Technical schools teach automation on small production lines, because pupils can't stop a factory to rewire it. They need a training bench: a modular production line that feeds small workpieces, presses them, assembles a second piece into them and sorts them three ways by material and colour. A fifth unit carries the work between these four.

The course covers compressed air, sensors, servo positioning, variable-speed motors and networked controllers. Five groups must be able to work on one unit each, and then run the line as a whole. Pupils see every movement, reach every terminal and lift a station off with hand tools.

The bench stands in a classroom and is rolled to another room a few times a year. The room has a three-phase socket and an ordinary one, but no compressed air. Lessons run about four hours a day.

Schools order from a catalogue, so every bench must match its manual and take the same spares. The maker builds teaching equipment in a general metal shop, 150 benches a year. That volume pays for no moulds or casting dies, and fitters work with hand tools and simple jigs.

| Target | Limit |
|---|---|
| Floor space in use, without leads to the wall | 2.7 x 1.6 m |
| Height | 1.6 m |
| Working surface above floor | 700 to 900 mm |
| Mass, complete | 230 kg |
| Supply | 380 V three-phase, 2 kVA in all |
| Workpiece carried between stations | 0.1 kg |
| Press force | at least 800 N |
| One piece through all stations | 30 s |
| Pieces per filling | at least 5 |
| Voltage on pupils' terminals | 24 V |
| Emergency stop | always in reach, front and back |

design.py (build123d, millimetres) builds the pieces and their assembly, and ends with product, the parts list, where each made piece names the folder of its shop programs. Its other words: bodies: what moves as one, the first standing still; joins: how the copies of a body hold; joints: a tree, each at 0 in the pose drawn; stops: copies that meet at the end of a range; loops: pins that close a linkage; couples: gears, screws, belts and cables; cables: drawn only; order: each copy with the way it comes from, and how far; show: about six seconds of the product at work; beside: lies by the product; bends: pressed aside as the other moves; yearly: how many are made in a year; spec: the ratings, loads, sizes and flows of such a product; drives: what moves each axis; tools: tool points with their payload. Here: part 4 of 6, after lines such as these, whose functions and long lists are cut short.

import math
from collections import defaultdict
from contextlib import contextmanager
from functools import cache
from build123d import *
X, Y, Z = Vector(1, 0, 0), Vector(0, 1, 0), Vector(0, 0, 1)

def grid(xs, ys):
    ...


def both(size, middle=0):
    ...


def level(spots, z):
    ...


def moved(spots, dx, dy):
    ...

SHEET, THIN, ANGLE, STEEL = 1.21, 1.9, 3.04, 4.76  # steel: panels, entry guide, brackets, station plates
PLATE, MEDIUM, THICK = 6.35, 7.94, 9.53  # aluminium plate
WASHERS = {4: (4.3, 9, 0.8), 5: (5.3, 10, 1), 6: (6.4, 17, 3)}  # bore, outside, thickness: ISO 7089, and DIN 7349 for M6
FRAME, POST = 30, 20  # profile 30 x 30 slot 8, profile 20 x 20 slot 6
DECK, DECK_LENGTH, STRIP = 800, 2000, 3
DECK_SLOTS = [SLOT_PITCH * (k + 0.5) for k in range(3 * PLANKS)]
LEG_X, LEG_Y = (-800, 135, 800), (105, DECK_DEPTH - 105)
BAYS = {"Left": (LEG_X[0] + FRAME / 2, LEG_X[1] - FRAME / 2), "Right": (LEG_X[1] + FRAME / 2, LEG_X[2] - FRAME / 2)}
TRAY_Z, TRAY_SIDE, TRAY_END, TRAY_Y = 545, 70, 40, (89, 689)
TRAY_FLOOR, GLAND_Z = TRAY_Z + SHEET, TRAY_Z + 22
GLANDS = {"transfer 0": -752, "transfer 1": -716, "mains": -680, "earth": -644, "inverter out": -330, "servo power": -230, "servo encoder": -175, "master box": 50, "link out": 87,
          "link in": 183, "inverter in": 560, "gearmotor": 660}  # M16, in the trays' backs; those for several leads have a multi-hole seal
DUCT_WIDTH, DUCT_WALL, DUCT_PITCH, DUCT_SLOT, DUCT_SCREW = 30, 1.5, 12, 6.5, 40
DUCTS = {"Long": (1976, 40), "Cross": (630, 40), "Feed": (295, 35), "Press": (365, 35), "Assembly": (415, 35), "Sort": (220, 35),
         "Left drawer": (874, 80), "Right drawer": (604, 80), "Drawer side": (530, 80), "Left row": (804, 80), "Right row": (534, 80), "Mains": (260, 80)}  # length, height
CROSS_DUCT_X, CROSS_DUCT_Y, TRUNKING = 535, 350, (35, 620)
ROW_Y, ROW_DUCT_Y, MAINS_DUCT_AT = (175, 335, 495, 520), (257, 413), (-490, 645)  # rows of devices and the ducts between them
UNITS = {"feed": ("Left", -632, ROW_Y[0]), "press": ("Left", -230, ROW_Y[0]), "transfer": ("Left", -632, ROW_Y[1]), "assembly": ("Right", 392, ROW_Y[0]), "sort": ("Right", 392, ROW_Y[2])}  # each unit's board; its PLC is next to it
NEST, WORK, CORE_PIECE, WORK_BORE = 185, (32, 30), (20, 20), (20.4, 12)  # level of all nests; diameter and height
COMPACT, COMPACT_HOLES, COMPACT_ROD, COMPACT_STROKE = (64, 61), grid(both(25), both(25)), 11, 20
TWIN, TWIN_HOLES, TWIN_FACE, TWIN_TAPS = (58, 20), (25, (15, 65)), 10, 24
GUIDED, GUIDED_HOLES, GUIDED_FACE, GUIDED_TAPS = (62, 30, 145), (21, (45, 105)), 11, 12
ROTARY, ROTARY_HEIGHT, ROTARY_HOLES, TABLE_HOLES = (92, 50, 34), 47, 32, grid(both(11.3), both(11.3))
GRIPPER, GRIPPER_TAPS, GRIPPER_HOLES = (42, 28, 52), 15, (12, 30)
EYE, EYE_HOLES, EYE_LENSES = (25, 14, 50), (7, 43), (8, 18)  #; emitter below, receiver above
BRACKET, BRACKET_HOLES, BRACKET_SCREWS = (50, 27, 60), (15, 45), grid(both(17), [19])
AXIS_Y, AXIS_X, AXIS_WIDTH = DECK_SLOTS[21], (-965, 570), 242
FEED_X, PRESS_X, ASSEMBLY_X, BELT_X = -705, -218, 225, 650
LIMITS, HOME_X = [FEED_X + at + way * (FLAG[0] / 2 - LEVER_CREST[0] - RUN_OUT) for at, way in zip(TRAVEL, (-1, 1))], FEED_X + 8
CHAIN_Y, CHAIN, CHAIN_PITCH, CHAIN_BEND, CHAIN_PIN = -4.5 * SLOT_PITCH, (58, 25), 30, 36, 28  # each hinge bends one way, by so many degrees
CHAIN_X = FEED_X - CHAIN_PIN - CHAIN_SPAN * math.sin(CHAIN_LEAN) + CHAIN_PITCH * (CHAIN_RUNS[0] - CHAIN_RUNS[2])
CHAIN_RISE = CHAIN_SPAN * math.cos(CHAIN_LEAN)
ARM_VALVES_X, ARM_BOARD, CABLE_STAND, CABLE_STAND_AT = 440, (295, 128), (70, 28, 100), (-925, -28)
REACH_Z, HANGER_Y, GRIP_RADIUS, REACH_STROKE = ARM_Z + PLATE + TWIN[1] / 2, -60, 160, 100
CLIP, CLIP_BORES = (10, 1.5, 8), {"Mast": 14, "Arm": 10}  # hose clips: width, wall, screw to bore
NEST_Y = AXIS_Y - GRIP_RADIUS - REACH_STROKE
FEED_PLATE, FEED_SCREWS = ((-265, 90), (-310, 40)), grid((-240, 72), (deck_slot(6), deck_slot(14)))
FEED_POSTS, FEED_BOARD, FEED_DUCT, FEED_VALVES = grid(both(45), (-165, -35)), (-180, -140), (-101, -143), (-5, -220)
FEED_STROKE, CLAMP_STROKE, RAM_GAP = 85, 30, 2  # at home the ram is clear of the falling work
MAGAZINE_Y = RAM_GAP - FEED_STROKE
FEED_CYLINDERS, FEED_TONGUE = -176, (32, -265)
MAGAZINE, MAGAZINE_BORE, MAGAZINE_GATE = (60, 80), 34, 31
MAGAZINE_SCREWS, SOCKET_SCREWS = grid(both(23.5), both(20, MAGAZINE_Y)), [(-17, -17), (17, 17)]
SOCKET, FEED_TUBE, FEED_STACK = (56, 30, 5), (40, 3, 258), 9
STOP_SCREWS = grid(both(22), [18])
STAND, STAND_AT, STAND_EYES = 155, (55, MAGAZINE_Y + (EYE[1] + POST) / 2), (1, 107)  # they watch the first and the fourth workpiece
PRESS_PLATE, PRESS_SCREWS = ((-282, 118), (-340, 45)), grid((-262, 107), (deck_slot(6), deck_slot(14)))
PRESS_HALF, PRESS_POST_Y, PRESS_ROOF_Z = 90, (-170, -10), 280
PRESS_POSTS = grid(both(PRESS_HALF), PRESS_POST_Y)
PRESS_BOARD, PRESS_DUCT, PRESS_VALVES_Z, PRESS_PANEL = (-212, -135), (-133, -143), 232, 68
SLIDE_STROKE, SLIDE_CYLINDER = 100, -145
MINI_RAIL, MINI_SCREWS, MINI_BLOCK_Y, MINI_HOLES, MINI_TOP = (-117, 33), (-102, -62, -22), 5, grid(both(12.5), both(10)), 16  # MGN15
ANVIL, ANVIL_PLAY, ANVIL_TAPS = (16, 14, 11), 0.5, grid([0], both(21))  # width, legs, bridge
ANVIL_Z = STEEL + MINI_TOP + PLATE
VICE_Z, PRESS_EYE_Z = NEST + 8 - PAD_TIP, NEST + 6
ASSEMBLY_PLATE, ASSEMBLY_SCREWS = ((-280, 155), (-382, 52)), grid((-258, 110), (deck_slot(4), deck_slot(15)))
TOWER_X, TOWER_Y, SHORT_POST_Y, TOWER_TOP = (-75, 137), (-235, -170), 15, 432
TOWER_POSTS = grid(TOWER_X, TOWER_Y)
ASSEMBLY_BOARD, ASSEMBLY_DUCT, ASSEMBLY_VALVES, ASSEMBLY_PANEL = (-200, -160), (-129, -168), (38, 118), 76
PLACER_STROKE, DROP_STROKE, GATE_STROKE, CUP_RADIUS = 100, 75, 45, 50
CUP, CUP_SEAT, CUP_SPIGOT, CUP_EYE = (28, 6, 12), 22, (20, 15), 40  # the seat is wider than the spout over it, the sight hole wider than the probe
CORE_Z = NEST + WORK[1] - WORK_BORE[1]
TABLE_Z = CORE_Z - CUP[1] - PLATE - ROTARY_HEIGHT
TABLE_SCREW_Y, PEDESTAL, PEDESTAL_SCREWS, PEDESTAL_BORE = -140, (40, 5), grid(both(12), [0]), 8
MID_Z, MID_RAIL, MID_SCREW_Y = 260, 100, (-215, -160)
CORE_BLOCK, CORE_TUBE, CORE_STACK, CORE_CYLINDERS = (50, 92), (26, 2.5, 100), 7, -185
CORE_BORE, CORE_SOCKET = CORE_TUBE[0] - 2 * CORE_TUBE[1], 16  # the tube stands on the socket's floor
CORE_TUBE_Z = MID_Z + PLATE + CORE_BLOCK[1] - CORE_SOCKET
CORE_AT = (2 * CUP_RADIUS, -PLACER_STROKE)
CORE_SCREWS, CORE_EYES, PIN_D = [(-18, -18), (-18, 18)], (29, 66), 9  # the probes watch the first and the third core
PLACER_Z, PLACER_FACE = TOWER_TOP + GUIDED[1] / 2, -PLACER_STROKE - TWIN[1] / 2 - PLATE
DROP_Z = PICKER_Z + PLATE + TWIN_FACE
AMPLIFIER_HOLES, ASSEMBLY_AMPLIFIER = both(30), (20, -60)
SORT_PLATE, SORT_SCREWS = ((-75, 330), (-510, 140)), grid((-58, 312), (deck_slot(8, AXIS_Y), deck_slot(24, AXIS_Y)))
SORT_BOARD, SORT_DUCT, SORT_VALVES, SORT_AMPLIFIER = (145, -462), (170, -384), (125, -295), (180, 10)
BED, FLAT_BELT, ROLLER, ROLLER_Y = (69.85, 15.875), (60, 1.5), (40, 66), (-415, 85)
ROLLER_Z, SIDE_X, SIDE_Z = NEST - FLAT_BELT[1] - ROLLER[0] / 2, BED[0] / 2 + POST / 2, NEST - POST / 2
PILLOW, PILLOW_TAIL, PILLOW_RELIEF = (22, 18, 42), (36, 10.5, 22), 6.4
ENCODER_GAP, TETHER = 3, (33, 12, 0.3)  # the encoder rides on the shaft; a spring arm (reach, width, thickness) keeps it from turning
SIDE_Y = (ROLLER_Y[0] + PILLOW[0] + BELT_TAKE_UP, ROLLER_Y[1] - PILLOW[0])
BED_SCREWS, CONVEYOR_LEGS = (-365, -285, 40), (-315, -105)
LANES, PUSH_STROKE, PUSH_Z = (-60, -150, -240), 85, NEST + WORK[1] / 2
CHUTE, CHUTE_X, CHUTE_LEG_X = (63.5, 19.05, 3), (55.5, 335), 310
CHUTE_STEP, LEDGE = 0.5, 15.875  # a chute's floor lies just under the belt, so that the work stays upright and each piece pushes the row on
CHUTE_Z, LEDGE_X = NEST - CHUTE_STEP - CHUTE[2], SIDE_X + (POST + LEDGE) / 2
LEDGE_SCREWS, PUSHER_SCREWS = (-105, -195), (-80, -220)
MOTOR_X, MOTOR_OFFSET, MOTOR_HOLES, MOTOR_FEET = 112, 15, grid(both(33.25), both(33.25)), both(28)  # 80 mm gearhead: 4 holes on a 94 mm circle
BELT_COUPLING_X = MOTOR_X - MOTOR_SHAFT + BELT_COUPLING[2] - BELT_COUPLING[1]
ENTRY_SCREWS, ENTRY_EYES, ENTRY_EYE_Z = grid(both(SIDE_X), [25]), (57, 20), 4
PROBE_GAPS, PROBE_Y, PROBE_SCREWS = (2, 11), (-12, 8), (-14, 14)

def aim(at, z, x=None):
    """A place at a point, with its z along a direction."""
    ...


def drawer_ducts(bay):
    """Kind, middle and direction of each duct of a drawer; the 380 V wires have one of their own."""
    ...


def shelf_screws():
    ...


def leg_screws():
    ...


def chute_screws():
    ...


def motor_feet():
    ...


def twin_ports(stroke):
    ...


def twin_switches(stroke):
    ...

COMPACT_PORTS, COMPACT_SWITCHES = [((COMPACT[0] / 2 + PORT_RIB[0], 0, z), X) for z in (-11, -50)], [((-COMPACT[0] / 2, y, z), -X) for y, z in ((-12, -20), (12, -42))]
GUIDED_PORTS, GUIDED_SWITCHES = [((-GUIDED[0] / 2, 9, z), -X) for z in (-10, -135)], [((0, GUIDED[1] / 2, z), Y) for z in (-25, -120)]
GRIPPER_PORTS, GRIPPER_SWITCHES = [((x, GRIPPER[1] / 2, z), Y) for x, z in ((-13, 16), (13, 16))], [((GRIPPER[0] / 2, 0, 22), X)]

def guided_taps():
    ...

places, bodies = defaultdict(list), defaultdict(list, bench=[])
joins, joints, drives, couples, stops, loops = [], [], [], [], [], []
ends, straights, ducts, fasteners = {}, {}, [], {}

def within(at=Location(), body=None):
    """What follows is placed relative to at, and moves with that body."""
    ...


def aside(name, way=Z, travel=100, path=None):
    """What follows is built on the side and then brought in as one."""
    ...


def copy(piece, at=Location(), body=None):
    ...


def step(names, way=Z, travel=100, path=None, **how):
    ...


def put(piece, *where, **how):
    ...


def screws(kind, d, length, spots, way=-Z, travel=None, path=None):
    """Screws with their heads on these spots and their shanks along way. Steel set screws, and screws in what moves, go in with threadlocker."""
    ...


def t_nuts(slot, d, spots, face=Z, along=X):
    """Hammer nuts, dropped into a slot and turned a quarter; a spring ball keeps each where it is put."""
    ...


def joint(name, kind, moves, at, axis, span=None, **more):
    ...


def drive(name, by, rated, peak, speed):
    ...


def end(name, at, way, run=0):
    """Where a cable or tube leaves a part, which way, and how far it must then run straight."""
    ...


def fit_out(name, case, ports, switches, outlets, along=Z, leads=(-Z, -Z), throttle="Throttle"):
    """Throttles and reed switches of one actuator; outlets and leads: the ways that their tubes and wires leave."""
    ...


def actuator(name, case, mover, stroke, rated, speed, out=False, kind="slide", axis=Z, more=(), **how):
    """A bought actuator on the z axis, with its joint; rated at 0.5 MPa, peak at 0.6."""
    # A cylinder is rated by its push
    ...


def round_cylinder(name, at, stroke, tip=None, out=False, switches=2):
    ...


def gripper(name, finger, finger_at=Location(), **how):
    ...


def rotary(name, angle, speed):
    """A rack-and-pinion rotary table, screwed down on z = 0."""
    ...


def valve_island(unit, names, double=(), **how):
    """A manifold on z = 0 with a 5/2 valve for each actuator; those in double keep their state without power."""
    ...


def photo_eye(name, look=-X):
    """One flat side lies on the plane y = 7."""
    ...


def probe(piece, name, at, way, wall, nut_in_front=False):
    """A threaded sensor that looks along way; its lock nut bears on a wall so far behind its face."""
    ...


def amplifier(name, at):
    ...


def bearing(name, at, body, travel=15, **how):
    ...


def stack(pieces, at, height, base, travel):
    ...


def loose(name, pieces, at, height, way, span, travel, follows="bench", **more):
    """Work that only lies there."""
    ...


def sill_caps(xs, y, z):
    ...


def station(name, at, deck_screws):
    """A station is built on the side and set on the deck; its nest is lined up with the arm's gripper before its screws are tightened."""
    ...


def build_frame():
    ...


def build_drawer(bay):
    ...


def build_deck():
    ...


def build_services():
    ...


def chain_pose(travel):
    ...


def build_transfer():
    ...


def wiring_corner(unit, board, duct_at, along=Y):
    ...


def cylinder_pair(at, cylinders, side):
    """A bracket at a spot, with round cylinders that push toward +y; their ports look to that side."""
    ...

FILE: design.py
def build_feed():
    tube_z = NEST + MAGAZINE[1] + SOCKET[2]
    put("Feed plate")
    put("Feed post", *level(FEED_POSTS, STEEL), travel=10)
    screws("Sunk", 5, 16, level(FEED_POSTS, 0), Z)
    wiring_corner("feed", FEED_BOARD, FEED_DUCT)
    with within(Pos(*FEED_VALVES, STEEL) * Rot(0, 0, 90)):
        valve_island("feed", ("feed pusher", "feed clamp"))
    with aside("feed table", travel=60):
        put("Feed table", (0, 0, NEST - PLATE))
        put("Sensor post", (*STAND_AT, NEST), travel=10)
        screws("Cap", 5, 16, [(*STAND_AT, NEST - PLATE)], Z)
        put("Magazine base", (0, MAGAZINE_Y, NEST), travel=10)
        screws("Cap", 4, 16, level(MAGAZINE_SCREWS, NEST - PLATE), Z)
        put("Feed nest", (0, 0, NEST), travel=10)
        screws("Sunk", 3, 8, level(STOP_SCREWS, NEST + ANGLE))
        probe("Photo probe", "feed nest", (0, 0, NEST - 1), Z, PLATE - 1)
        probe("Inductive probe", "feed metal", (-MAGAZINE_BORE / 2 - 1, MAGAZINE_Y, NEST + BRACKET_HOLES[0]), X, (MAGAZINE[0] - MAGAZINE_BORE) / 2 - 1)
    screws("Sunk", 5, 16, level(FEED_POSTS, NEST))
    cylinder_pair((0, FEED_CYLINDERS, NEST), [("feed pusher", FEED_STROKE, "Feed ram"), ("feed clamp", CLAMP_STROKE, "Feed clamp tip")], X)
    screws("Button", 4, 8, level(moved(BRACKET_SCREWS, 0, FEED_CYLINDERS), NEST + ANGLE))
    for name, z in zip(("feed empty", "feed low"), STAND_EYES):
        with within(Pos(STAND_AT[0], MAGAZINE_Y, NEST + z)):
            t_nuts(6, 3, [(0, EYE[1] / 2, s) for s in EYE_HOLES], -Y, Z)
            photo_eye(name)
    with within(Pos(0, MAGAZINE_Y, 0)):
        put("Tube socket", (0, 0, NEST + MAGAZINE[1]), travel=80)
        screws("Cap", 3, 35, level(SOCKET_SCREWS, NEST + MAGAZINE[1] + SOCKET[1]))
        magazine, = put("Feed tube", (0, 0, tube_z), travel=60)
        screws("Nylon", 4, 8, [(0, FEED_TUBE[0] / 2 + 8, NEST + MAGAZINE[1] + 18)], -Y)  # finger-tight and dry: the tube stands on its shoulder
        joins.append([magazine, *put("Feed tube ring", (0, 0, tube_z + FEED_TUBE[2]), travel=20), "glue"])
        loose("workpiece", ["Red workpiece"], (0, 0, NEST), 0, Y, (-MAGAZINE_Y - SLIDE_STROKE, REACH_STROKE - MAGAZINE_Y), 370, "reach",
              after={"transfer": PRESS_X - FEED_X, **chain_pose(PRESS_X - FEED_X)})
        loose("feed stack", ["Black workpiece"] * (FEED_STACK - 3) + ["Metal workpiece", "White workpiece"], (0, 0, NEST + WORK[1]), WORK[1], Z, (0, 340), 340)


def hang_valve_panel(piece, posts, y, z, height, x, unit, names):
    spots = [(px, y, z + s) for px, s in grid(posts, both(height / 2 - 12))]
    t_nuts(6, 5, spots, -Y, Z)
    put(piece, aim((0, y, z), -Y, X), way=-Y, travel=20)
    screws("Button", 5, 12, [Vector(s) - Y * PLATE for s in spots], Y)
    with within(aim((x, y - PLATE, z), -Y, X)):
        valve_island(unit, names, travel=20)

def build_press():
    put("Press plate")
    front = PRESS_POST_Y[0] - POST / 2
    put("Press sill", *[aim((x, front, STEEL + POST / 2), Y, -X) for x in both(PRESS_HALF)], travel=10)
    put("Press post", *level(PRESS_POSTS, STEEL + POST), travel=10)
    screws("Sunk", 5, 35, level(PRESS_POSTS, 0), Z)
    sill_caps(both(PRESS_HALF), front, STEEL + POST / 2)
    wiring_corner("press", PRESS_BOARD, PRESS_DUCT)
    step([copy("Mini rail", (0, 0, STEEL)), copy("Mini block", (0, MINI_BLOCK_Y, STEEL), "press slide")], travel=20)
    screws("Cap", 3, 10, level(grid([0], MINI_SCREWS), STEEL + 5.5))
    with within(body="press slide"):
        with aside("slide", travel=20):
            put("Slide plate", (0, 0, ANVIL_Z - PLATE))
            put("Anvil", (0, 0, ANVIL_Z), travel=10)
            screws("Sunk", 5, 16, level(ANVIL_TAPS, ANVIL_Z - PLATE), Z)
        screws("Cap", 3, 10, level(moved(MINI_HOLES, 0, MINI_BLOCK_Y), ANVIL_Z))
        with within(Pos(0, 0, VICE_Z)):
            case = gripper("vice", "Press finger", way=X, travel=40)
            screws("Button", 4, 40, [(0, GRIPPER[1] / 2, z) for z in GRIPPER_HOLES], -Y)
            fit_out("vice", case, GRIPPER_PORTS, GRIPPER_SWITCHES, (-Z, -Z))
    cylinder_pair((0, SLIDE_CYLINDER, STEEL), [None, ("press slide", SLIDE_STROKE, None, True)], X)
    put("Washer M4", *level(moved(BRACKET_SCREWS, 0, SLIDE_CYLINDER), STEEL + ANGLE), travel=10)
    screws("Button", 4, 8, level(moved(BRACKET_SCREWS, 0, SLIDE_CYLINDER), STEEL + ANGLE + WASHERS[4][2]))
    put("Press roof", (0, 0, PRESS_ROOF_Z - THICK), travel=20)
    screws("Sunk", 5, 20, level(PRESS_POSTS, PRESS_ROOF_Z))
    with within(aim((0, -SLIDE_STROKE, PRESS_ROOF_Z), -Z, -Y)):
        with aside("press cylinder", -Z, 60):
            case = actuator("press", "Compact cylinder", "Compact rod", COMPACT_STROKE, 980, 100)
            with within(body="press"):
                put("Press head", aim((0, 0, COMPACT_ROD), -Z), travel=20)
        screws("Cap", 6, 70, level(COMPACT_HOLES, -COMPACT[1]), Z)
        fit_out("press", case, COMPACT_PORTS, COMPACT_SWITCHES, (-Y, -Y), throttle="Large throttle")
    hang_valve_panel("Press valve panel", both(PRESS_HALF), front, PRESS_VALVES_Z, PRESS_PANEL, 0, "press", ("vice", "press slide", "press"))
    with within(Pos(-PRESS_HALF, PRESS_POST_Y[1] + POST / 2 + EYE[1] / 2, PRESS_EYE_Z) * Rot(0, 0, 180)):
        t_nuts(6, 3, [(0, EYE[1] / 2, z) for z in EYE_HOLES], -Y, Z)
        photo_eye("press nest")


def build_placer():
    with aside("tower roof", travel=30):
        put("Tower roof", (0, 0, TOWER_TOP - THICK))
        with within(aim((0, PLACER_FACE - GUIDED_FACE, PLACER_Z), Y, -X)):
            case = actuator("placer reach", "Placer cylinder", "Placer rods", PLACER_STROKE, 100, 200, more=[("Tail plate", (0, 0, -GUIDED[2] - PLACER_STROKE - 1))], way=Y, travel=20)
            joins.append(["Placer rods-1", "Tail plate-1", "press"])  # the unit comes with it screwed to the rods
            screws("Cap", 5, 16, [Vector(at) - Y * THICK for at in guided_taps()], Y)
            fit_out("placer reach", case, GUIDED_PORTS, GUIDED_SWITCHES, (Y, Y))
    screws("Sunk", 5, 20, level(TOWER_POSTS, TOWER_TOP))
    with within(body="placer reach"):
        put("Drop plate", aim((0, PLACER_FACE, PLACER_Z), Y, -X), way=Y, travel=20)
        screws("Sunk", 5, 16, [(x, PLACER_FACE + PLATE, PLACER_Z) for x in both(GUIDED_TAPS)], -Y)
        with within(aim((0, -PLACER_STROKE, DROP_Z), -Z, -X)):
            with aside("drop", Y, 60):
                case = actuator("placer drop", "Drop cylinder", "Drop rods", DROP_STROKE, 175, 200)
                with within(Pos(0, 0, TWIN_FACE + PLATE), "placer drop"):
                    with aside("picker", travel=20):
                        put("Picker plate", Rot(180, 0, 0))
                        with within(Rot(0, 0, 90)):
                            with aside("placer", travel=20):
                                picker = gripper("placer", "Placer finger")
                            screws("Sunk", 5, 14, [(x, 0, -PLATE) for x in both(GRIPPER_TAPS)], Z)
                    screws("Button", 4, 14, [(x, 0, 0) for x in both(TWIN_TAPS)])
                    with within(Rot(0, 0, 90)):
                        fit_out("placer", picker, GRIPPER_PORTS, GRIPPER_SWITCHES, (-X, X), leads=[Z])
            screws("Cap", 4, 25, [(x, TWIN[1] / 2, -s) for x, s in grid(both(TWIN_HOLES[0]), TWIN_HOLES[1])], -Y)
            fit_out("placer drop", case, twin_ports(DROP_STROKE), twin_switches(DROP_STROKE), (-X, -X))


def build_assembly():
    front, foot, rail_z, inside = TOWER_Y[0] - POST / 2, STEEL + POST, TABLE_Z - PLATE - POST / 2, TOWER_Y[1] + POST / 2
    put("Assembly plate")
    put("Tower sill", *[aim((x, front, STEEL + POST / 2), Y, -X) for x in TOWER_X], travel=10)
    put("Rear tower post", *level(grid(TOWER_X, [TOWER_Y[1]]), foot), travel=10)
    put("Short post", *level(grid(TOWER_X, [SHORT_POST_Y]), foot), travel=10)
    screws("Sunk", 5, 35, level(grid(TOWER_X, (TOWER_Y[1], SHORT_POST_Y)), 0), Z)
    put("Table rail", *[aim((x, inside, rail_z), Y, -X) for x in TOWER_X], way=Y, travel=10)
    screws("Button", 5, 30, [(x, inside - POST, rail_z) for x in TOWER_X], Y)
    put("Front tower post", *level(grid(TOWER_X, [TOWER_Y[0]]), foot), travel=10)
    screws("Sunk", 5, 35, level(grid(TOWER_X, [TOWER_Y[0]]), 0), Z)
    sill_caps(TOWER_X, front, STEEL + POST / 2)
    wiring_corner("assembly", ASSEMBLY_BOARD, ASSEMBLY_DUCT)
    amplifier("assembly amplifier", ASSEMBLY_AMPLIFIER)
    t_nuts(6, 5, level(grid(TOWER_X, [TABLE_SCREW_Y]), TABLE_Z - PLATE), along=Y)
    with aside("assembly table", travel=90):
        put("Assembly table", (0, 0, TABLE_Z - PLATE))
        nest, = put("Assembly nest", (0, 0, TABLE_Z), travel=10)
        stack(["White workpiece"], (0, 0, NEST), 0, nest, 20)
        screws("Cap", 4, 16, level(PEDESTAL_SCREWS, TABLE_Z - PLATE), Z)
        probe("Fibre head", "assembly nest", (0, 0, NEST - 1), Z, NEST - 1 - TABLE_Z + PLATE)
        for name, x in (("left cup", 0), ("right cup", 2 * CUP_RADIUS)):
            probe("Photo probe", name, (x, -PLACER_STROKE, TABLE_Z + CUP_EYE), Z, CUP_EYE, True)
        with within(Pos(CUP_RADIUS, -PLACER_STROKE, TABLE_Z)):
            with within(Rot(0, 0, 90)):
                rotary("core table", 180, 180)
            with within(Pos(0, 0, ROTARY_HEIGHT), "core table"):
                with aside("cups", travel=20):
                    arm, = put("Cup arm")
                    cups = put("Core cup", *[(x, 0, PLATE) for x in both(CUP_RADIUS)], travel=15)
                    joins.extend([arm, cup, "press"] for cup in cups)
                screws("Sunk", 5, 14, level(TABLE_HOLES, PLATE))
                stack(["White core"], (CUP_RADIUS, 0, PLATE + CUP[1]), 0, cups[1], 30)
    screws("Button", 5, 12, level(grid(TOWER_X, [TABLE_SCREW_Y]), TABLE_Z))
    screws("Button", 5, 40, level(grid(TOWER_X, [SHORT_POST_Y]), TABLE_Z))
    for x, way in zip(TOWER_X, (X, -X)):
        spots = [Vector(x, y, MID_Z - POST / 2) + way * POST / 2 for y in TOWER_Y]
        t_nuts(6, 5, spots, way, Z)
        put("Shelf rail", aim(Vector(x, front, MID_Z - POST / 2) + way * POST, Y, -X), way=way, travel=20)
        screws("Button", 5, 25, [s + way * POST for s in spots], -way)
    sill_caps((TOWER_X[0] + POST, TOWER_X[1] - POST), front, MID_Z - POST / 2)
    t_nuts(6, 4, level(shelf_screws(), MID_Z), along=Y)
    top = MID_Z + PLATE
    with aside("core magazine", travel=60):
        put("Magazine shelf", (0, 0, MID_Z))
        put("Core block", (*CORE_AT, top), travel=50)
        screws("Cap", 4, 16, level(moved(CORE_SCREWS, *CORE_AT), MID_Z), Z)
    screws("Sunk", 4, 12, level(shelf_screws(), top))
    magazine, = put("Core tube", (*CORE_AT, CORE_TUBE_Z), travel=30)
    screws("Nylon", 4, 12, [(CORE_AT[0], CORE_AT[1] + CORE_TUBE[0] / 2 + 12, CORE_TUBE_Z + CORE_SOCKET / 2)], -Y)
    joins.append([magazine, *put("Core tube ring", (*CORE_AT, CORE_TUBE_Z + CORE_TUBE[2]), travel=20), "glue"])
    cylinder_pair((CORE_AT[0], CORE_CYLINDERS, top), [("core gate", GATE_STROKE, "Core pin", True), ("core clamp", CLAMP_STROKE, "Core pin")], -X)
    screws("Button", 4, 8, level(moved(BRACKET_SCREWS, CORE_AT[0], CORE_CYLINDERS), top + ANGLE))
    for name, z in zip(("core empty", "core low"), CORE_EYES):
        probe("Photo probe", name, (CORE_AT[0] + CORE_BORE / 2 + 2, CORE_AT[1], top + z), -X, (CORE_BLOCK[0] - CORE_BORE) / 2 - 2)
    loose("core stack", ["White core", "Black core"] * (CORE_STACK // 2) + ["White core"], (*CORE_AT, top + BRACKET_HOLES[0] + PIN_D / 2), CORE_PIECE[1], Z, (0, 180), 180)
    loose("core", ["Black core"], (0, -PLACER_STROKE, CORE_Z), 0, Z, (0, DROP_STROKE), 30, "placer drop")
    build_placer()
    hang_valve_panel("Assembly valve panel", TOWER_X, front, ASSEMBLY_VALVES[1], ASSEMBLY_PANEL, ASSEMBLY_VALVES[0], "assembly", ("core table", "placer", "placer drop", "placer reach", "core gate", "core clamp"))


def roller_unit(y, way, spindle, body, into_belt=False):
    """A roller on its shaft between two bearing blocks, whose tails point along way. Into the slack belt it goes from the side, and its second block follows."""
    def bearing_block(side):
        with aside("bearing block", side, 70):
            pillow, = put("Bearing block", aim((side.X * SIDE_X, y, ROLLER_Z), X * way.Y, way))
            rings = bearing("6800", aim((side.X * BED[0] / 2, y, ROLLER_Z), side), body, way=-side)
            joins.extend([seat, ring, "press"] for seat, ring in zip((pillow, shaft_copy), rings))

    tails = [(x, y + way.Y * (PILLOW[0] + PILLOW_TAIL[2]), NEST - POST) for x in both(SIDE_X)]
    t_nuts(6, 5, tails, -Z, Y)
    with aside(body, -X if into_belt else -way, 110):
        with within(body=body):
            shaft_copy, = put(spindle, aim((0, y, ROLLER_Z), X))
            roller, = put("Roller", aim((0, y, ROLLER_Z), X, Y), way=X, travel=130)
            screws("Set", 5, 12, [(0, y, ROLLER_Z + 17)], travel=20)
        bearing_block(-X)
        if not into_belt:
            bearing_block(X)
    if into_belt:
        bearing_block(X)
    screws("Cap", 5, 16, [Vector(s) - Z * PILLOW_TAIL[1] for s in tails], Z)
    return roller, shaft_copy


def belt_encoder(spindle):
    """It rides on the shaft's end; only its spring arm is screwed down, in the conveyor's side."""
    (reach, _, t), rise = TETHER, SIDE_Z - ROLLER_Z
    screw = Vector(-SIDE_X - POST / 2, ROLLER_Y[1] - math.sqrt(reach ** 2 - rise ** 2), SIDE_Z)
    middle = Vector(screw.X, ROLLER_Y[1], ROLLER_Z)
    t_nuts(6, 4, [screw], -X, Y)
    at = aim(middle - X * ENCODER_GAP, -X, screw - middle)
    _, hub, _ = step([copy("Belt encoder", at), copy("Encoder hub", at, "belt"), copy("Encoder tether", at)], way=-X, travel=50)
    joins.append([spindle, hub, "clamp"])
    put("Washer M4", aim(screw - X * t, -X), way=-X, travel=10)
    screws("Button", 4, 6, [screw - X * (t + WASHERS[4][2])], X)
    end("belt encoder", middle - Vector(ENCODER_GAP + 15, 0, 19), -Z)


def build_sort():
    outside, drive_y = SIDE_X + POST / 2, ROLLER_Y[1]
    put("Sort plate")
    put("Conveyor leg", *[Pos(x, y, STEEL) * Rot(0, 0, 90) for x, y in grid(both(SIDE_X), CONVEYOR_LEGS)], travel=10)
    put("Chute leg", *[(CHUTE_LEG_X, y, STEEL) for y in LANES], travel=10)
    put("Motor plate", aim((MOTOR_X - THICK, drive_y, ROLLER_Z), X, Y), travel=10)
    screws("Sunk", 5, 16, level(leg_screws() + chute_screws() + motor_feet(), 0), Z)
    wiring_corner("sort", SORT_BOARD, SORT_DUCT, X)
    amplifier("sort amplifier", SORT_AMPLIFIER)
    with within(Pos(*SORT_VALVES, STEEL) * Rot(0, 0, 90)):
        valve_island("sort", [f"pusher {k + 1}" for k in range(len(LANES))])
    with aside("conveyor", travel=80):
        put("Conveyor bed", aim((0, 0, NEST - FLAT_BELT[1] - BED[1] / 2), Y, X))
        for side in (X, -X):
            put("Conveyor side", aim((side.X * SIDE_X, SIDE_Y[0], SIDE_Z), Y, -X), way=side, travel=20)
            screws("Button", 5, 30, [(side.X * outside, y, SIDE_Z) for y in BED_SCREWS], -side)
        roller, spindle = roller_unit(drive_y, -Y, "Drive shaft", "belt")
        belt, = put("Flat belt", aim((0, sum(ROLLER_Y) / 2, ROLLER_Z), X, Y), in_place="threaded")  # it is endless, and goes on from the side while the tail roller is out
        idler, _ = roller_unit(ROLLER_Y[0], Y, "Idle shaft", "tail roller", into_belt=True)
        screws("Set", 6, 20, [(x, SIDE_Y[0] - 20, SIDE_Z) for x in both(SIDE_X)], Y, 45)  # jack screws that tension the belt
        belt_encoder(spindle)
        coupling, = step([copy("Belt coupling", aim((BELT_COUPLING_X, drive_y, ROLLER_Z), X), "belt")], way=X, travel=20)
    screws("Button", 5, 30, level(leg_screws(), NEST))
    with within(aim((MOTOR_X, drive_y, ROLLER_Z), X, Y)):
        motor, output = step([copy("Gearmotor"), copy("Gearmotor shaft", body="belt")], travel=40)
        screws("Cap", 5, 20, level(moved(MOTOR_HOLES, 0, MOTOR_OFFSET), -THICK), Z)
        end("gearmotor", (0, MOTOR_OFFSET - 39, 90), -Y)
    joins.extend([[coupling, spindle, "clamp"], [coupling, output, "clamp"]])
    joint("belt", "hinge", "belt", (0, drive_y, ROLLER_Z), X)
    joint("tail roller", "hinge", "tail roller", (0, ROLLER_Y[0], ROLLER_Z), X)
    drive("belt", [motor, output], 1.5, 2, 780)  # 25 W at 1300 rpm through 10:1; 290 mm/s at the belt
    couples.append({"follows": "tail roller", "drive": "belt", "between": [idler, roller], "belt": belt})
    t_nuts(6, 5, [(-outside, y, SIDE_Z) for y in PUSHER_SCREWS], -X, Y)
    with aside("pushers", -X, 50):
        put("Pusher plate", aim((-outside - ANGLE, 0, SIDE_Z), X, Y))
        for k, y in enumerate(LANES):
            round_cylinder(f"pusher {k + 1}", aim((-outside - ANGLE, y, PUSH_Z), X, -Y), PUSH_STROKE, "Pusher tip", switches=1)
    screws("Button", 5, 8, [(-outside - ANGLE, y, SIDE_Z) for y in PUSHER_SCREWS], X)
    t_nuts(6, 5, [(outside, y, SIDE_Z) for y in LEDGE_SCREWS + PROBE_SCREWS], X, Y)
    put("Chute ledge", (LEDGE_X, 0, CHUTE_Z), way=X, travel=20)
    screws("Button", 5, 20, [(outside + LEDGE, y, SIDE_Z) for y in LEDGE_SCREWS], -X)
    t_nuts(6, 3, level(ENTRY_SCREWS, NEST), along=Y)
    put("Washer M5", *level(ENTRY_SCREWS, NEST), travel=5)  # they hold the guide off the belt
    put("Entry guide", (0, 0, NEST + WASHERS[5][2]), travel=5)
    screws("Button", 3, 8, level(ENTRY_SCREWS, NEST + WASHERS[5][2] + THIN))
    put("Probe plate", aim((outside, 0, SIDE_Z), X, Y), way=X, travel=20)
    screws("Button", 5, 12, [(outside + PLATE, y, SIDE_Z) for y in PROBE_SCREWS], -X)
    for piece, name, gap, y in zip(("Inductive probe", "Fibre head"), ("sort metal", "sort colour"), PROBE_GAPS, PROBE_Y):
        probe(piece, name, (WORK[0] / 2 + gap, y, PUSH_Z), -X, outside - WORK[0] / 2 - gap, True)
    floor = CHUTE_Z + CHUTE[2]
    chutes = put("Chute", *[(0, y, CHUTE_Z) for y in LANES], travel=30)
    put("Chute stop", *[Pos(CHUTE_X[1], y, floor) * Rot(0, 0, 90) for y in LANES], travel=30)
    screws("Button", 5, 16, level(chute_screws(), floor + ANGLE))
    screws("Sunk", 3, 10, [(LEDGE_X, y, floor) for y in LANES])
    stands = [(x, ENTRY_EYES[0]) for x in both(SIDE_X)]
    t_nuts(6, 5, level(stands, NEST), along=Y)
    for k, at in enumerate(stands):
        with within(Pos(*at, NEST) * Rot(0, 0, (90 + ENTRY_EYES[1]) * (1 - 2 * k)) * Pos(0, -16, 0)):
            put("Entry stand", travel=20)
            screws("Button", 5, 8, [(0, 16, ANGLE)])
            with within(Pos(0, -EYE[1] / 2, ENTRY_EYE_Z)):
                photo_eye(f"sort entry {k}", X * (2 * k - 1))
    for k, piece in enumerate(("White workpiece", "Red workpiece", "Red workpiece")):
        stack([piece], (114 + k * (WORK[0] + 0.5), LANES[2], floor), 0, chutes[2], 40)


build_frame()
for bay in BAYS:
    build_drawer(bay)
build_deck()
build_transfer()
for name, at, deck_screws, build in (("feed", (FEED_X, NEST_Y), FEED_SCREWS, build_feed), ("press", (PRESS_X, NEST_Y), PRESS_SCREWS, build_press),
                                     ("assembly", (ASSEMBLY_X, NEST_Y), ASSEMBLY_SCREWS, build_assembly), ("sort", (BELT_X, AXIS_Y), SORT_SCREWS, build_sort)):
    with station(name, at, deck_screws):
        build()
on_the_floor = build_services()


# ================================================================ tubes and cables
# 380 V three-phase, 2 kVA: mains plug - leakage breaker 16 A - branch breakers - contactor - servo drive (230 V, 4.9 A at peak) and inverter (380 V, 1.2 A).
# The compressor has its own cord and plug (230 V, 2.6 A).
# 24 V 10 A from the power supply, on 1.5 mm2 to the fuse block (4.9 A): a 1 A fuse for each PLC (0.35 A), and one of 4 A, on 1.5 mm2, for the safety relay and what it
# switches: contactor coil and dump valve (0.3 A), and through a quick fuse of 1.25 A for each unit (0.9 A at most) its two boards, sensors, PLC outputs and coils.
# In all 47 sensors and the belt encoder (0.7 A) and 20 valve coils (2.1 A). The boards' narrowest tracks bear 1.45 A.
# Air, 0.5 MPa: compressor - regulator with soft-start dump valve - 6 mm main in the front duct - five valve islands - 4 mm tubes - throttles.
# Servo motor and its encoder: servo drive, by two cables; the transfer PLC gives it pulses, and both limit switches go from the board to its own inhibit inputs.
# Belt motor: inverter; the sort PLC sets its speed.
# Every reed switch, sensor and coil: a sheathed lead to its own way of the unit's terminal board (signal, 24 V, 0 V), then two multicores in one
# plug to the like board in the drawer, and from there to an input or a transistor output of the unit's PLC. The PLCs talk over RS-485.
# The earth core goes from the breakers to the left drawer's stud, to one on the frame, through their cables to both drives and both motors, and from the inverter to the right drawer's stud.
# Five stop buttons in series: safety relay, which drops the contactor, the boards' 24 V and the dump valve, and tells the transfer PLC, which clears every unit's cycle.
# It closes again only on the reset button of the transfer unit's box; the air then comes back slowly, and the line waits for start. Neither motor has a brake or a fan.
cables, limit_ways, ways_taken = [], [], defaultdict(int)
TUBE, MAIN, LEAD, PALE_LEAD = (4, "#e2543e plastic"), (6, "#e2543e plastic"), (2.5, "black rubber"), (3, "#e6d9d9 plastic")
MULTICORE, POWER, LOOM, CORD, EARTH = (5.5, "#e8e0d4 plastic"), (6, "black rubber"), (5, "#7d5a9b plastic"), (9, "#e8e0d4 plastic"), (4, "#2f7d5f plastic")
FEEDER = (5, "#c0281e plastic")  # 2 x 1.5 mm2
SLOT_TURN = (24, 10)  # a cable turns into a drawer duct's slot from so far before it, and so far beyond the duct's middle
STATIONS = {"feed": (FEED_X, NEST_Y), "press": (PRESS_X, NEST_Y), "assembly": (ASSEMBLY_X, NEST_Y), "sort": (BELT_X, AXIS_Y), "arm": (FEED_X, AXIS_Y), "deck": (0, 0)}


def via(station, *spots, body="bench"):
    """Points of a way, measured from a station's origin on the deck."""
    return [(body, Vector(at) + Vector(*STATIONS[station], DECK), None) for at in spots]


def at_deck(x, y=0):
    return Vector(x, y, DECK)


def strand(way, k, d):
    """The k-th strand of a bundle that follows a way."""
    out = []
    for before, (body, at, straight), after in zip(way[:1] + way, way, way[1:] + way[-1:]):
        run = after[1] - before[1]
        across = run.cross(Vector(1, 2, 3) if run.length else X)
        shift = across.normalized().rotate(Axis((0, 0, 0), run), 137.5 * k) * 0.55 * d * math.sqrt(k) if run.length and not straight else Vector()
        out.append((body, at + shift, straight))
    return out


def leaving(name, toward, d):
    """A cable's end, and the first bend that turns it toward its next point."""
    body, at, out = ends[name]
    at, out = Vector(at), Vector(out)
    side = toward - at - out * out.dot(toward - at)
    return [(body, at + out * s, out) for s in sorted({0, straights[name]})] + [(body, at + out * (straights[name] + 3 * d + 4) + (side.normalized() * min(side.length, 1.5 * d) if side.length > 1 else Vector()), None)]


def backward(way):
    return [(body, at, straight and -straight) for body, at, straight in way[::-1]]


def lay(kind, start, way, goal=None):
    d, finish = kind
    way = (leaving(start, way[0][1], d) if start else []) + way + (backward(leaving(goal, way[-1][1], d)) if goal else [])
    cables.append({"d": d, "finish": finish, "through": [[body, [round(v, 1) for v in at], *([list(straight)] if straight else [])] for body, at, straight in way]})


def duct_named(kind, which=0):
    return [duct for duct in ducts if duct[0] == kind][which]


def out_of(duct, near, way, coming):
    """Along a duct from the side where coming lies, and out through the slot next to a point."""
    _, middle, along = duct
    slot = middle + along * DUCT_PITCH * round(along.dot(near - middle) / DUCT_PITCH) + Z * 19
    back = along * math.copysign(1, along.dot(coming - slot))
    return [("bench", slot + back * 30 - way * 3, -back), ("bench", slot + way * (DUCT_WIDTH / 2 - 3), way), ("bench", slot + way * (DUCT_WIDTH / 2 + 3), way)]


def along_duct(duct, first, way_in, last, way_out):
    """In through the slot next to one point, and out through that next to another."""
    return backward(out_of(duct, first, -way_in, last)) + out_of(duct, last, way_out, first)


def wire(unit, trunk, leads, kind=LEAD):
    """Leads, each with its own first points, that join a trunk and run through the unit's duct to the next free ways of its board."""
    for k, (name, own) in enumerate(leads.items()):
        goal = f"{unit} way {ways_taken[unit]}"
        ways_taken[unit] += 1
        way, (_, at, out) = own + strand(trunk, k, kind[0]), ends[goal]
        last = [("bench", Vector(at) + Vector(math.copysign(16, way[-1][1].X - at[0]), 26, 6), None)] if unit == "transfer" else out_of(duct_named(unit.capitalize()), Vector(at), -Vector(out), way[-1][1])
        lay(kind, name, way + last, goal)


def pipe(trunk, actuators, first=0):
    """Both tubes of each actuator: from its valve along the trunk, then by its own points to the throttles."""
    for n, (name, own) in enumerate(actuators.items()):
        for k, last in enumerate(own if isinstance(own, tuple) else (own, strand(own, 1, 2 * TUBE[0]))):
            lay(TUBE, f"{name} valve {k}", strand(trunk, first + 2 * n + k, TUBE[0]) + last, f"{name} air {k}")


def named(kind, *actuators):
    return {name: [] for actuator in actuators for name in ends if name.startswith(f"{actuator} {kind} ")}


def mouth(unit, end):
    """Into the open end of a station's duct."""
    kind, middle, along = duct_named(unit.capitalize())
    return [("bench", middle + along * end * (DUCTS[kind][0] / 2 + s) + Z * 18, along * -end) for s in (6, -8)]


def pipe_feed():
    def at(*spots):
        return via("feed", *spots)
    pipe(at((8, -238, 112), (52, -250, 170), (70, -272, 236)), {"feed pusher": (at((42, -245, 205)), at((50, -335, 215))), "feed clamp": (at((40, -248, 242)), at((45, -296, 248)))})
    wire("feed", at((-70, -255, 160), (-72, -290, 70), (-88, -316, 28)) + mouth("feed", -1), {name: at((-42, ends[name][1][1] - NEST_Y - 22, ends[name][1][2] - DECK)) for name in named("switch", "feed pusher", "feed clamp")})
    wire("feed", at((76, -250, 45), (45, -285, 16), (-60, -318, 24)) + mouth("feed", -1), named("coil", "feed pusher", "feed clamp"))
    round_the_table = at((82, -80, 215), (78, -72, 120), (10, -68, 70), (-10, 5, 50))
    wire("feed", at((-78, 30, 34)) + mouth("feed", 1), {"feed nest": at((-15, 12, 80)), "feed metal": at((-92, -50, 160), (-72, 5, 80)), "feed empty": round_the_table, "feed low": strand(round_the_table, 2, 3)})


def pipe_press():
    def at(*spots, body="bench"):
        return via("press", *spots, body=body)
    trunk = at((24, -274, 200))
    pipe(trunk, {"press": at((58, -252, 192), (74, -228, 258), (62, -172, 306))})
    to_vice = at((52, -256, 120), (58, -185, 62), (58, -80, 42))
    pipe(trunk, {"press slide": (at((44, -262, 125), (46, -225, 70)), at((40, -270, 125), (42, -318, 75))),
                 "vice": (to_vice + at((36, -12, 44), (2, 0, 52), (-15, 9, 64), body="press slide"), strand(to_vice, 1, 8) + at((46, 0, 42), (26, 20, 56), body="press slide"))}, 2)
    over_the_roof, front = at((34, -56, 356), (54, -100, 340), (68, -190, 312), (82, -236, 255), (62, -244, 180)), at((-104, -350, 28)) + mouth("press", -1)
    wire("press", at((34, -240, 142), (42, -238, 102), (-4, -248, 72), (-60, -240, 82), (-86, -305, 50)) + front,
         {**named("coil", "vice", "press slide", "press"), "press switch 0": over_the_roof, "press switch 1": strand(over_the_roof, 2, 3)}, PALE_LEAD)
    wire("press", at((-52, -318, 28)) + front, {"press slide switch 0": at((-34, -215, 45)), "press slide switch 1": [],
         "vice switch 0": at((42, -8, 76), (58, -26, 52), body="press slide") + at((68, -90, 30), (64, -210, 16), (34, -332, 14))})
    wire("press", at((-120, 26, 130), (-128, 52, 50)) + mouth("press", 1), {"press nest": []})


def pipe_assembly():
    def at(*spots, body="bench"):
        return via("assembly", *spots, body=body)
    riser = at((48, -340, 132), (62, -338, 180), (52, -335, 245))
    mast = at((46, -335, 305), (44, -328, 375), (50, -305, 432), (44, -255, 484))
    loop = at((0, -200, 525), (-38, -160, 568)) + at((-48, -138, 616), (-34, -110, 636), (-6, -80, 602), (12, -62, 562), body="placer reach")
    to_picker = at((46, -72, 490), body="placer reach") + at((50, -92, 400), body="placer drop")
    magazine = at((48, -330, 335), (62, -308, 378), (98, -322, 345))
    pipe(riser + mast + loop, {"placer drop": (at((42, -74, 470), body="placer reach"), at((40, -72, 540), body="placer reach")), "placer": (to_picker + at((42, -146, 380), body="placer drop"), strand(to_picker, 2, 4))})
    pipe(riser, {"placer reach": (mast + at((48, -190, 505)), mast[:2] + at((58, -312, 440), (52, -296, 495))),
                 "core gate": (magazine + at((70, -310, 300), (64, -258, 284)), magazine), "core clamp": (magazine + at((66, -300, 325), (64, -255, 314)), magazine),
                 "core table": (at((10, -300, 256), (-28, -268, 240), (10, -215, 200), (98, -185, 176)), at((6, -304, 262), (-34, -270, 246), (-22, -215, 200)))}, 4)
    front = at((-40, -342, 16), (-100, -398, 22)) + mouth("assembly", -1)
    wire("assembly", front, {name: at((ends[name][1][0] - ASSEMBLY_X - 8, -328, 22)) for name in named("coil", "core table", "placer", "placer drop", "placer reach", "core gate", "core clamp")})
    beside, up = at((104, -344, 120), (96, -346, 28)), backward(strand(riser[1:] + mast + loop, 14, TUBE[0]))
    wire("assembly", beside + front, {**{name: at((122, terminal(name).Y - NEST_Y - 28, terminal(name).Z - DECK), (112, -316, 266), (84, -338, 220)) for name in named("switch", "core gate", "core clamp")},
         **{name: at((190, -135, 265), (172, -260, 200)) for name in ("core empty", "core low")},
         "placer reach switch 0": at((14, -230, 480)) + up[6:], "placer reach switch 1": at((12, -288, 466)) + up[7:],
         "placer drop switch 0": at((-22, -70, 500), body="placer reach") + up, "placer drop switch 1": at((-16, -72, 556), body="placer reach") + up[1:],
         "placer switch 0": at((22, -52, 372), (46, -60, 410), body="placer drop") + at((42, -58, 500), body="placer reach") + up})
    wire("assembly", at((-78, -28, 48), (-104, 18, 52), (-114, 52, 38)) + mouth("assembly", 1),
         {"assembly amplifier lead": [], "left cup": at((-20, -80, 80)), "right cup": at((70, -85, 80), (-30, -55, 62)),
          **{name: at((-25, y, 166), (-96, -95, 162), (-100, -62, 95)) for name, y in (("core table switch 0", -135), ("core table switch 1", -62))}})
    lay(LEAD, "assembly nest", at((20, -8, 82), (72, -42, 48)), "assembly amplifier")


def pipe_sort():
    def at(*spots):
        return via("sort", *spots)
    pipe(at((132, -292, 112), (92, -264, 136), (25, -238, 112), (-45, -216, 112)),
         {f"pusher {k + 1}": (at((-84, (y - 216) / 2 - 14, 140), (-108, y - 38, 178)), at((-110, (y - 216) / 2 - 14, 140), (-215, y - 38, 172))) for k, y in enumerate(LANES)})
    right, left = at((300, -360, 24)) + mouth("sort", 1), at((0, -225, 30), (4, -365, 24)) + mouth("sort", -1)
    wire("sort", at((222, -325, 45)) + right, named("coil", "pusher 1", "pusher 2", "pusher 3"))
    wire("sort", at((225, -120, 16), (262, -320, 16)) + right, {"sort metal": at((112, -14, 150), (125, -30, 50)), "sort amplifier lead": at((145, -25, 18))})
    wire("sort", left, {**{f"pusher {k + 1} switch 0": at((-104, y + 26, 165), (-78, (y - 190) / 2, 100), (-40, -195, 55)) for k, y in enumerate(LANES)}, "belt encoder": at((-58, 70, 70), (0, 0, 28)),
         **{f"sort entry {k}": at((x, 118, 205), (x / 3, 122, 120), (0, 50, 35)) for k, x in enumerate(both(30))}})
    lay(LEAD, "sort colour", at((118, 14, 170), (156, 28, 75), (228, 28, 42)), "sort amplifier")


def through_chain(k, layer):
    """The k-th place of a layer in the drag chain, from its anchor to the carriage."""
    y, links = 5 * k - 17.5, list(enumerate(places["Chain link"]))
    return (via("deck", (CHAIN_X + CHAIN_PIN, AXIS_Y + CHAIN_Y - y, CHAIN[1] / 2 + layer)) + [(f"chain link {n + 1}", (at * Pos(18, y, layer)).position, None) for n, at in links[:14:6] + links[16::2]]
            + via("arm", (8, CHAIN_Y - y, CHAIN_RISE + CHAIN[1] / 2 - layer), body="carriage"))


def through_clip(name, k, count, spread):
    """The k-th of so many places round a hose clip's bore."""
    body, at, out = ends[name]
    at, out = Vector(at), Vector(out)
    shift = X.rotate(Axis((0, 0, 0), out), 360 * k / count) * spread
    return [(body, at + shift + out * s, out) for s in both(CLIP[0] / 2 + 1)]


def pipe_transfer():
    """From the mast's clip to the arm's, a bow gives for lift and swing; from there to the hand's clip, a loop of 240 gives for the reach, which needs 200."""
    def at(body, *spots):
        return via("arm", *spots, body=body)

    def past_servo(z):
        """Close along the lift's roof and under the shock absorbers, which come near the servo at the left buffer."""
        return at("carriage", (-66, -30, z)) + at("lift", (-66, 26, z))

    def crown(k):
        return mast + through_clip("mast clip", k, 7, 4.6) + at("carriage", (-58, -66, 292)) + at("swing", (-24, -6, 308))

    def on_arm(k):
        return crown(k) + at("swing", (8, 44, 292), (34, 46, 266)) + through_clip("swing clip", k, 4, 2.8)

    def to_hand(k):
        loop = at("swing", (50, -12, 260), (84, -16, 268), (118, -34, 280)) + at("reach", (108, -68, 292), (66, -74, 290), (41, -72, 268))
        return on_arm(k) + loop + through_clip("hand clip", k, 3, 2.6)
    bow = at("carriage", (44, -150, 110), (56, -108, 122))
    mast = bow + at("carriage", (-16, -92, 146), (-66, -86, 172), (-67, -80, 212))
    goals = {"lift": (bow + at("carriage", (66, -78, 138), (65, -58, 145)), bow + at("carriage", (66, -80, 116), (65, -58, 109))),
             "swing": (mast[:4] + at("carriage", (-76, -66, 192)), mast[:4] + past_servo(172) + at("lift", (-66, 52, 182))),
             "reach": (on_arm(3) + at("swing", (44, -22, 250)), crown(4) + at("swing", (-34, 50, 296), (-46, 84, 276))),
             "arm": (to_hand(0) + at("reach", (44, -88, 224), (40, -120, 228), (6, -136, 230)), to_hand(1) + at("reach", (38, -88, 224), (34, -116, 226)))}
    for n, (name, ways) in enumerate(goals.items()):
        for k, way in enumerate(ways):
            place = 2 * n + k
            arch = via("deck", (ARM_VALVES_X - 52, AXIS_Y + CHAIN_Y + 17.5 - 5 * place, 78), (ARM_VALVES_X - 80, AXIS_Y + CHAIN_Y + 17.5 - 5 * place, 36))
            lay(TUBE, f"{name} valve {k}", arch + through_chain(place, 2.5) + strand(way, place / 2, TUBE[0]), f"{name} air {k}")
    switches = {"lift switch 0": mast[:3] + at("carriage", (-72, -76, 128), (-68, -24, 108)), "lift switch 1": mast[:3] + at("carriage", (-74, -76, 124), (-68, 0, 88)),
                "swing switch 0": mast[:4] + past_servo(166) + at("lift", (-66, 44, 188)), "swing switch 1": mast[:4] + past_servo(155) + at("lift", (-62, 58, 186), (42, 50, 190)),
                "reach switch 0": crown(5) + at("swing", (4, 22, 286)), "reach switch 1": crown(6) + at("swing", (20, 76, 296), (24, 116, 272)),
                "arm switch 0": to_hand(2) + at("reach", (48, -86, 220), (44, -112, 217))}
    in_front = via("deck", (352, 610, 26), (374, 578, 32), (402, 550, 32))
    trunk = via("deck", (505, 582, 52), (524, 668, 62), (578, 704, 42), (584, 800, 24), (572, 925, 22), (470, 950, 40), (412, 962, 80))
    wire("transfer", via("deck", (482, 548, 40)) + trunk, {name: backward(through_chain(k, -3) + strand(way, 5 + k / 2, TUBE[0])) + strand(in_front, k, 2.5) for k, (name, way) in enumerate(switches.items())})
    wire("transfer", trunk, {name: [] for name in named("coil", *goals) if name.endswith("0")})
    wire("transfer", via("deck", (510, 702, 56)) + trunk[2:], {name: [] for name in named("coil", *goals) if name.endswith("1")})
    limit_ways.extend(f"transfer drawer way {ways_taken['transfer'] + k}" for k in range(len(LIMITS)))
    wire("transfer", trunk[-1:], {"limit 1": []})
    wire("transfer", via("deck", (172, 944, 40), (186, 960, 78)), {name: along_duct(duct_named("Long", 1), Vector(ends[name][1]), Y, at_deck(168), -Y) for name in ("limit 0", "home")})

def pipe_air():
    front, cross = duct_named("Long"), duct_named("Cross")
    middle = DECK_SLOTS[0]
    lay(MAIN, "air in", via("deck", (906, 74, 74), (892, 58, 28)) + backward(out_of(front, at_deck(888), Y, at_deck(990))) + via("deck", (992, middle, 17), (1010, 28, -8), (985, 70, -48), (975, 380, -210), (1070, 530, -420)), "tank")
    lay(MAIN, "air out", via("deck", (718, 72, 64), (710, 54, 28)) + backward(out_of(front, at_deck(708), Y, at_deck(0))), "main splitter in")
    lay(MAIN, "main splitter left", via("deck", (316, middle - 3, 12)), "press splitter in")
    lay(MAIN, "press splitter left", via("deck", (-316, middle - 3, 12)) + out_of(front, at_deck(-780), Y, at_deck(0))
        + via("deck", (-795, 140, 12), (-780, 235, 12), (-772, 340, 14), (-762, 398, 15), (-728, 402, 15)), "feed air")
    lay(MAIN, "press air", via("press", (76, -216, 214), (54, -258, 180), (58, -268, 105)) + via("deck", (-122, 215, 22), (-106, 100, 14)) + backward(out_of(front, at_deck(-108), Y, at_deck(0))), "press splitter right")
    lay(MAIN, "main splitter right", out_of(front, at_deck(CROSS_DUCT_X + 5), Y, at_deck(990)) + via("deck", (CROSS_DUCT_X + 2, 58, 17)), "assembly splitter in")
    lay(MAIN, "assembly splitter right", via("deck", (CROSS_DUCT_X + 4, 200, 9)), "sort splitter in")
    lay(MAIN, "transfer air", backward(out_of(cross, at_deck(0, AXIS_Y + CHAIN_Y), -X, at_deck(0)))[1:], "sort splitter left")
    lay(MAIN, "assembly air", via("assembly", (152, -282, 90)) + via("deck", (364, 205, 22), (388, 160, 14), (455, 160, 14), (496, 196, 16)) + backward(out_of(cross, at_deck(0, 206), -X, at_deck(0))), "assembly splitter left")
    lay(MAIN, "sort air", via("sort", (95, -228, 15), (20, -248, 14), (-2, -330, 12), (-14, -392, 12), (-66, -420, 14)) + backward(out_of(cross, at_deck(0, 374), X, at_deck(0))), "sort splitter right")


def link_units():
    """From each unit's plug over the deck's edge to the plug in its drawer; the loops let the drawers come out."""
    front, rear = duct_named("Long"), duct_named("Long", 1)
    right_loop = via("deck", (272, -22, -28), (302, 5, -115), (302, 30, -190), (276, 35, -208), (236, 30, -150), (200, 50, -80))
    runs = {"feed": (via("deck", (-950, 430, 92), (-988, 400, 22), (-984, 290, 12), (-974, 120, 12)), -972, -690, via("deck", (-680, -22, -25), (-686, 5, -105), (-726, 20, -160), (-795, 40, -188), (-822, 45, -150), (-770, 55, -105))),
            "press": (via("deck", (-492, 420, 96), (-540, 390, 30), (-556, 250, 12), (-535, 120, 12)), -504, -12, via("deck", (14, -22, -15), (26, 20, -62), (-40, 62, -100))),
            "assembly": (via("deck", (-30, 400, 96), (-66, 340, 30), (-82, 170, 12)), -72, 228, right_loop),
            "sort": (via("deck", (800, 280, 100), (806, 215, 30), (785, 110, 12)), 768, 252, strand(right_loop, 6, 6))}
    for unit, (on_deck, enters, leaves, slack) in runs.items():
        bay, x, y = UNITS[unit]
        for k in range(2):
            inside = along_duct(front, at_deck(enters + DUCT_PITCH * k), -Y, at_deck(leaves + DUCT_PITCH * k), -Y)
            lay(MULTICORE, f"{unit} plug", strand(on_deck, 4 * k, 6) + inside + strand(slack + via("deck", (x - 70, y - 55, -118), body=f"{bay.lower()} drawer"), 3 * k, 6), f"{unit} drawer plug")
    for k in range(2):
        gland, (_, x, y) = f"transfer {k}", UNITS["transfer"]
        outside = along_duct(rear, at_deck(132 - DUCT_PITCH * k), Y, at_deck(GLANDS[gland]), Y) + behind(GLANDS[gland], "left drawer") + through_gland(gland)
        inside = through_ducts("Left", ["left"], by_gland(gland), Vector(x, y - 30 - DUCT_PITCH * k, DECK)) + in_tray("Left", (x - 74, y - 30 - 8 * k, 84), (x - 36, y - 26 - 4 * k, 106))
        lay(MULTICORE, "transfer plug", strand(via("deck", (230, 905, 124), (142, 928, 50)), 3 * k, 6) + outside + inside, "transfer drawer plug")
    left_edge = via("deck", (-958, 806, 128), (-1004, 826, 50), (-1014, 850, -25), (-900, 935, -90), (-790, 935, -110), (-620, 900, -340), (-480, 860, -540), (-320, 830, -540))
    for k, (name, own) in enumerate((("power", []), ("encoder", via("deck", (-928, 802, 185))))):
        gland = f"servo {name}"
        lay(POWER, gland, own + strand(left_edge, 3 * k, 6) + via("deck", (GLANDS[gland] - 10, 785, -310), body="left drawer") + through_gland(gland), f"servo drive {name}")
    x = GLANDS["gearmotor"]
    lay(POWER, "gearmotor", via("deck", (852, 915, 45)) + along_duct(rear, at_deck(852), Y, at_deck(x), Y) + behind(x, "right drawer") + through_gland("gearmotor"), "inverter motor")
    on_deck = via("deck", (802, 80, 58), (804, 58, 22)) + along_duct(front, at_deck(804), -Y, at_deck(-36), -Y) + via("deck", (-20, -14, -12), (20, 20, -70), (10, 40, -110))
    inside = through_ducts("Left", ["first", "right", "second"], Vector(10, ROW_Y[0], DECK), terminal("safety relay dump"))
    lay(LEAD, "dump valve", on_deck + in_tray("Left", (6, 150, 120), (6, 222, 92)) + inside, "safety relay dump")


def behind(x, drawer):
    """Over the deck's rear edge, and in a loop that is long enough for a drawer's whole way."""
    return via("deck", (x, 1016, -8), (x, 975, -70), (x, 935, -340), (x, 880, -540), (x, 810, -540)) + via("deck", (x, 785, -330), body=drawer)


def bay_of(x):
    return "Left" if x < LEG_X[1] else "Right"


def terminal(name):
    return Vector(ends[name][1])


def in_tray(bay, *spots):
    """Points of a way that move with a drawer; their heights are from its floor."""
    return [(f"{bay.lower()} drawer", Vector(at) + Z * TRAY_FLOOR, None) for at in spots]


def through_gland(name, k=0):
    """Into a drawer from behind; the gland grips the cable, or the k-th of its leads."""
    at = Vector(GLANDS[name], TRAY_Y[1], GLAND_Z) + X.rotate(Axis.Y, 60 * k) * 2.8 * bool(k)
    return [(f"{bay_of(at.X).lower()} drawer", at + Y * s, -Y) for s in (30, -12)]


def by_gland(name):
    """Where a gland's leads meet a side duct: at its open end if they are in line, else at a slot."""
    x = GLANDS[name]
    in_line = any(abs(at[0] - x) < DUCT_WIDTH / 2 for _, at, _ in drawer_ducts(bay_of(x)).values())
    return Vector(x, TRAY_Y[1] - (0 if in_line else 60), GLAND_Z)


def through_duct(bay, name, first, last, lane):
    """Along one duct of a drawer: in at the slot or open end next to one point, and out at that next to another."""
    kind, at, along = drawer_ducts(bay)[name]
    body, middle, across, half = f"{bay.lower()} drawer", Vector(*at, TRAY_FLOOR), Z.cross(along), DUCTS[kind][0] / 2

    def door(near):
        s, height, last_slot = along.dot(near - middle), Z * max(14, min(62, near.Z - TRAY_FLOOR)), int(half / DUCT_PITCH) - 1
        if abs(s) > half:
            out = along * math.copysign(1, s)
            return [(body, middle + out * (half - 10) + height, -out)]
        out, slot = across * math.copysign(1, across.dot(near - middle)), max(-last_slot, min(last_slot, round(s / DUCT_PITCH)))
        return [(body, middle + along * DUCT_PITCH * slot + out * (DUCT_WIDTH / 2 + depth) + height, -out) for depth in (2, -DUCT_WALL)]
    way_in, way_out = door(first), door(last)
    a, b = (along.dot(way[-1][1] - middle) for way in (way_in, way_out))
    ahead = math.copysign(1, b - a)
    spots = [Vector(s + SLOT_TURN[0] * ahead * side, SLOT_TURN[1] * across.dot(way[-1][2]), way[-1][1].Z) for s, side, way in ((a, 1, way_in), (b, -1, way_out))]
    if abs(b - a) <= 55:
        spots = [(spots[0] + spots[1]) / 2]
    if abs(b - a) > 220:
        spots[1:1] = [Vector(s, lane.Y, TRAY_FLOOR + lane.Z) for s in (a + 90 * ahead, b - 90 * ahead)]
    return way_in + [(body, middle + along * s + across * y + Z * (z - TRAY_FLOOR), along * ahead) for s, y, z in spots] + backward(way_out)


def through_ducts(bay, names, first, last):
    """Through these ducts in turn, in the drawer's next free lane."""
    k, ways_taken[bay] = ways_taken[bay], ways_taken[bay] + 1
    lane, spots = Vector(0, 5 * (k % 3 - 1), 14 + 5 * (k // 3 % 10)), [first]
    for pair in zip(names, names[1:]):
        (_, (_, y), _), (_, (x, _), _) = sorted((drawer_ducts(bay)[name] for name in pair), key=lambda duct: duct[2].Y)
        spots.append(Vector(x + math.copysign(DUCT_WIDTH / 2 + 1, sum(BAYS[bay]) / 2 - x), y, TRAY_FLOOR + lane.Z))
    return [at for name, a, b in zip(names, spots, spots[1:] + [last]) for at in through_duct(bay, name, a, b, lane)]


def duct_facing(name):
    """The duct that a 24 V terminal faces."""
    return "right" if ends[name][2][0] > 0 else "first" if terminal(name).Y < sum(ROW_DUCT_Y) / 2 else "second"


def to_gland(name, gland, k):
    """From a terminal through its drawer's ducts and out at the back."""
    bay = bay_of(GLANDS[gland])
    return through_ducts(bay, [duct_facing(name), "right" if bay == "Left" else "left"], terminal(name), by_gland(gland)) + backward(through_gland(gland, k))


def hanging(out, back, y):
    """A loop between two glands, long enough for either drawer's whole way."""
    a, b = GLANDS[out], GLANDS[back]
    return via("deck", (a, y - 30, -290), body="left drawer") + via("deck", *[(a + (b - a) * s, y, z) for s, z in ((0.15, -490), (0.5, -550), (0.85, -490))]) + via("deck", (b, y - 30, -290), body="right drawer")


def hop(kind, start, goal):
    """A 24 V cable in the drawers' ducts; to the other drawer or to the box on the frame it goes through glands and hangs in a loop."""
    start, goal = sorted((start, goal), key=lambda name: ends[name][0] != "left drawer")
    if ends[start][0] == ends[goal][0]:
        a, b, names = terminal(start), terminal(goal), [duct_facing(start), duct_facing(goal)]
        bay = bay_of(a.X)
        if set(names) == {"first", "second"}:
            names.insert(1, "left" if a.X + b.X < sum(BAYS[bay]) else "right")
        return lay(kind, start, through_ducts(bay, list(dict.fromkeys(names)), a, b), goal)
    gland = "master box" if ends[goal][0] == "bench" else "link out"
    k, ways_taken[gland] = ways_taken[gland], ways_taken[gland] + 1
    if gland == "master box":
        x = GLANDS[gland]
        beyond = strand(via("deck", (x, 765, -290), body="left drawer") + via("deck", (x - 6, 790, -520), (x - 6, 850, -570), (x - 4, 920, -500), (x + 8, 939, -200)), k, kind[0])
    else:
        beyond = strand(hanging("link out", "link in", 795), k, kind[0]) + backward(to_gland(goal, "link in", k))
    lay(kind, start, to_gland(start, gland, k) + beyond, goal)
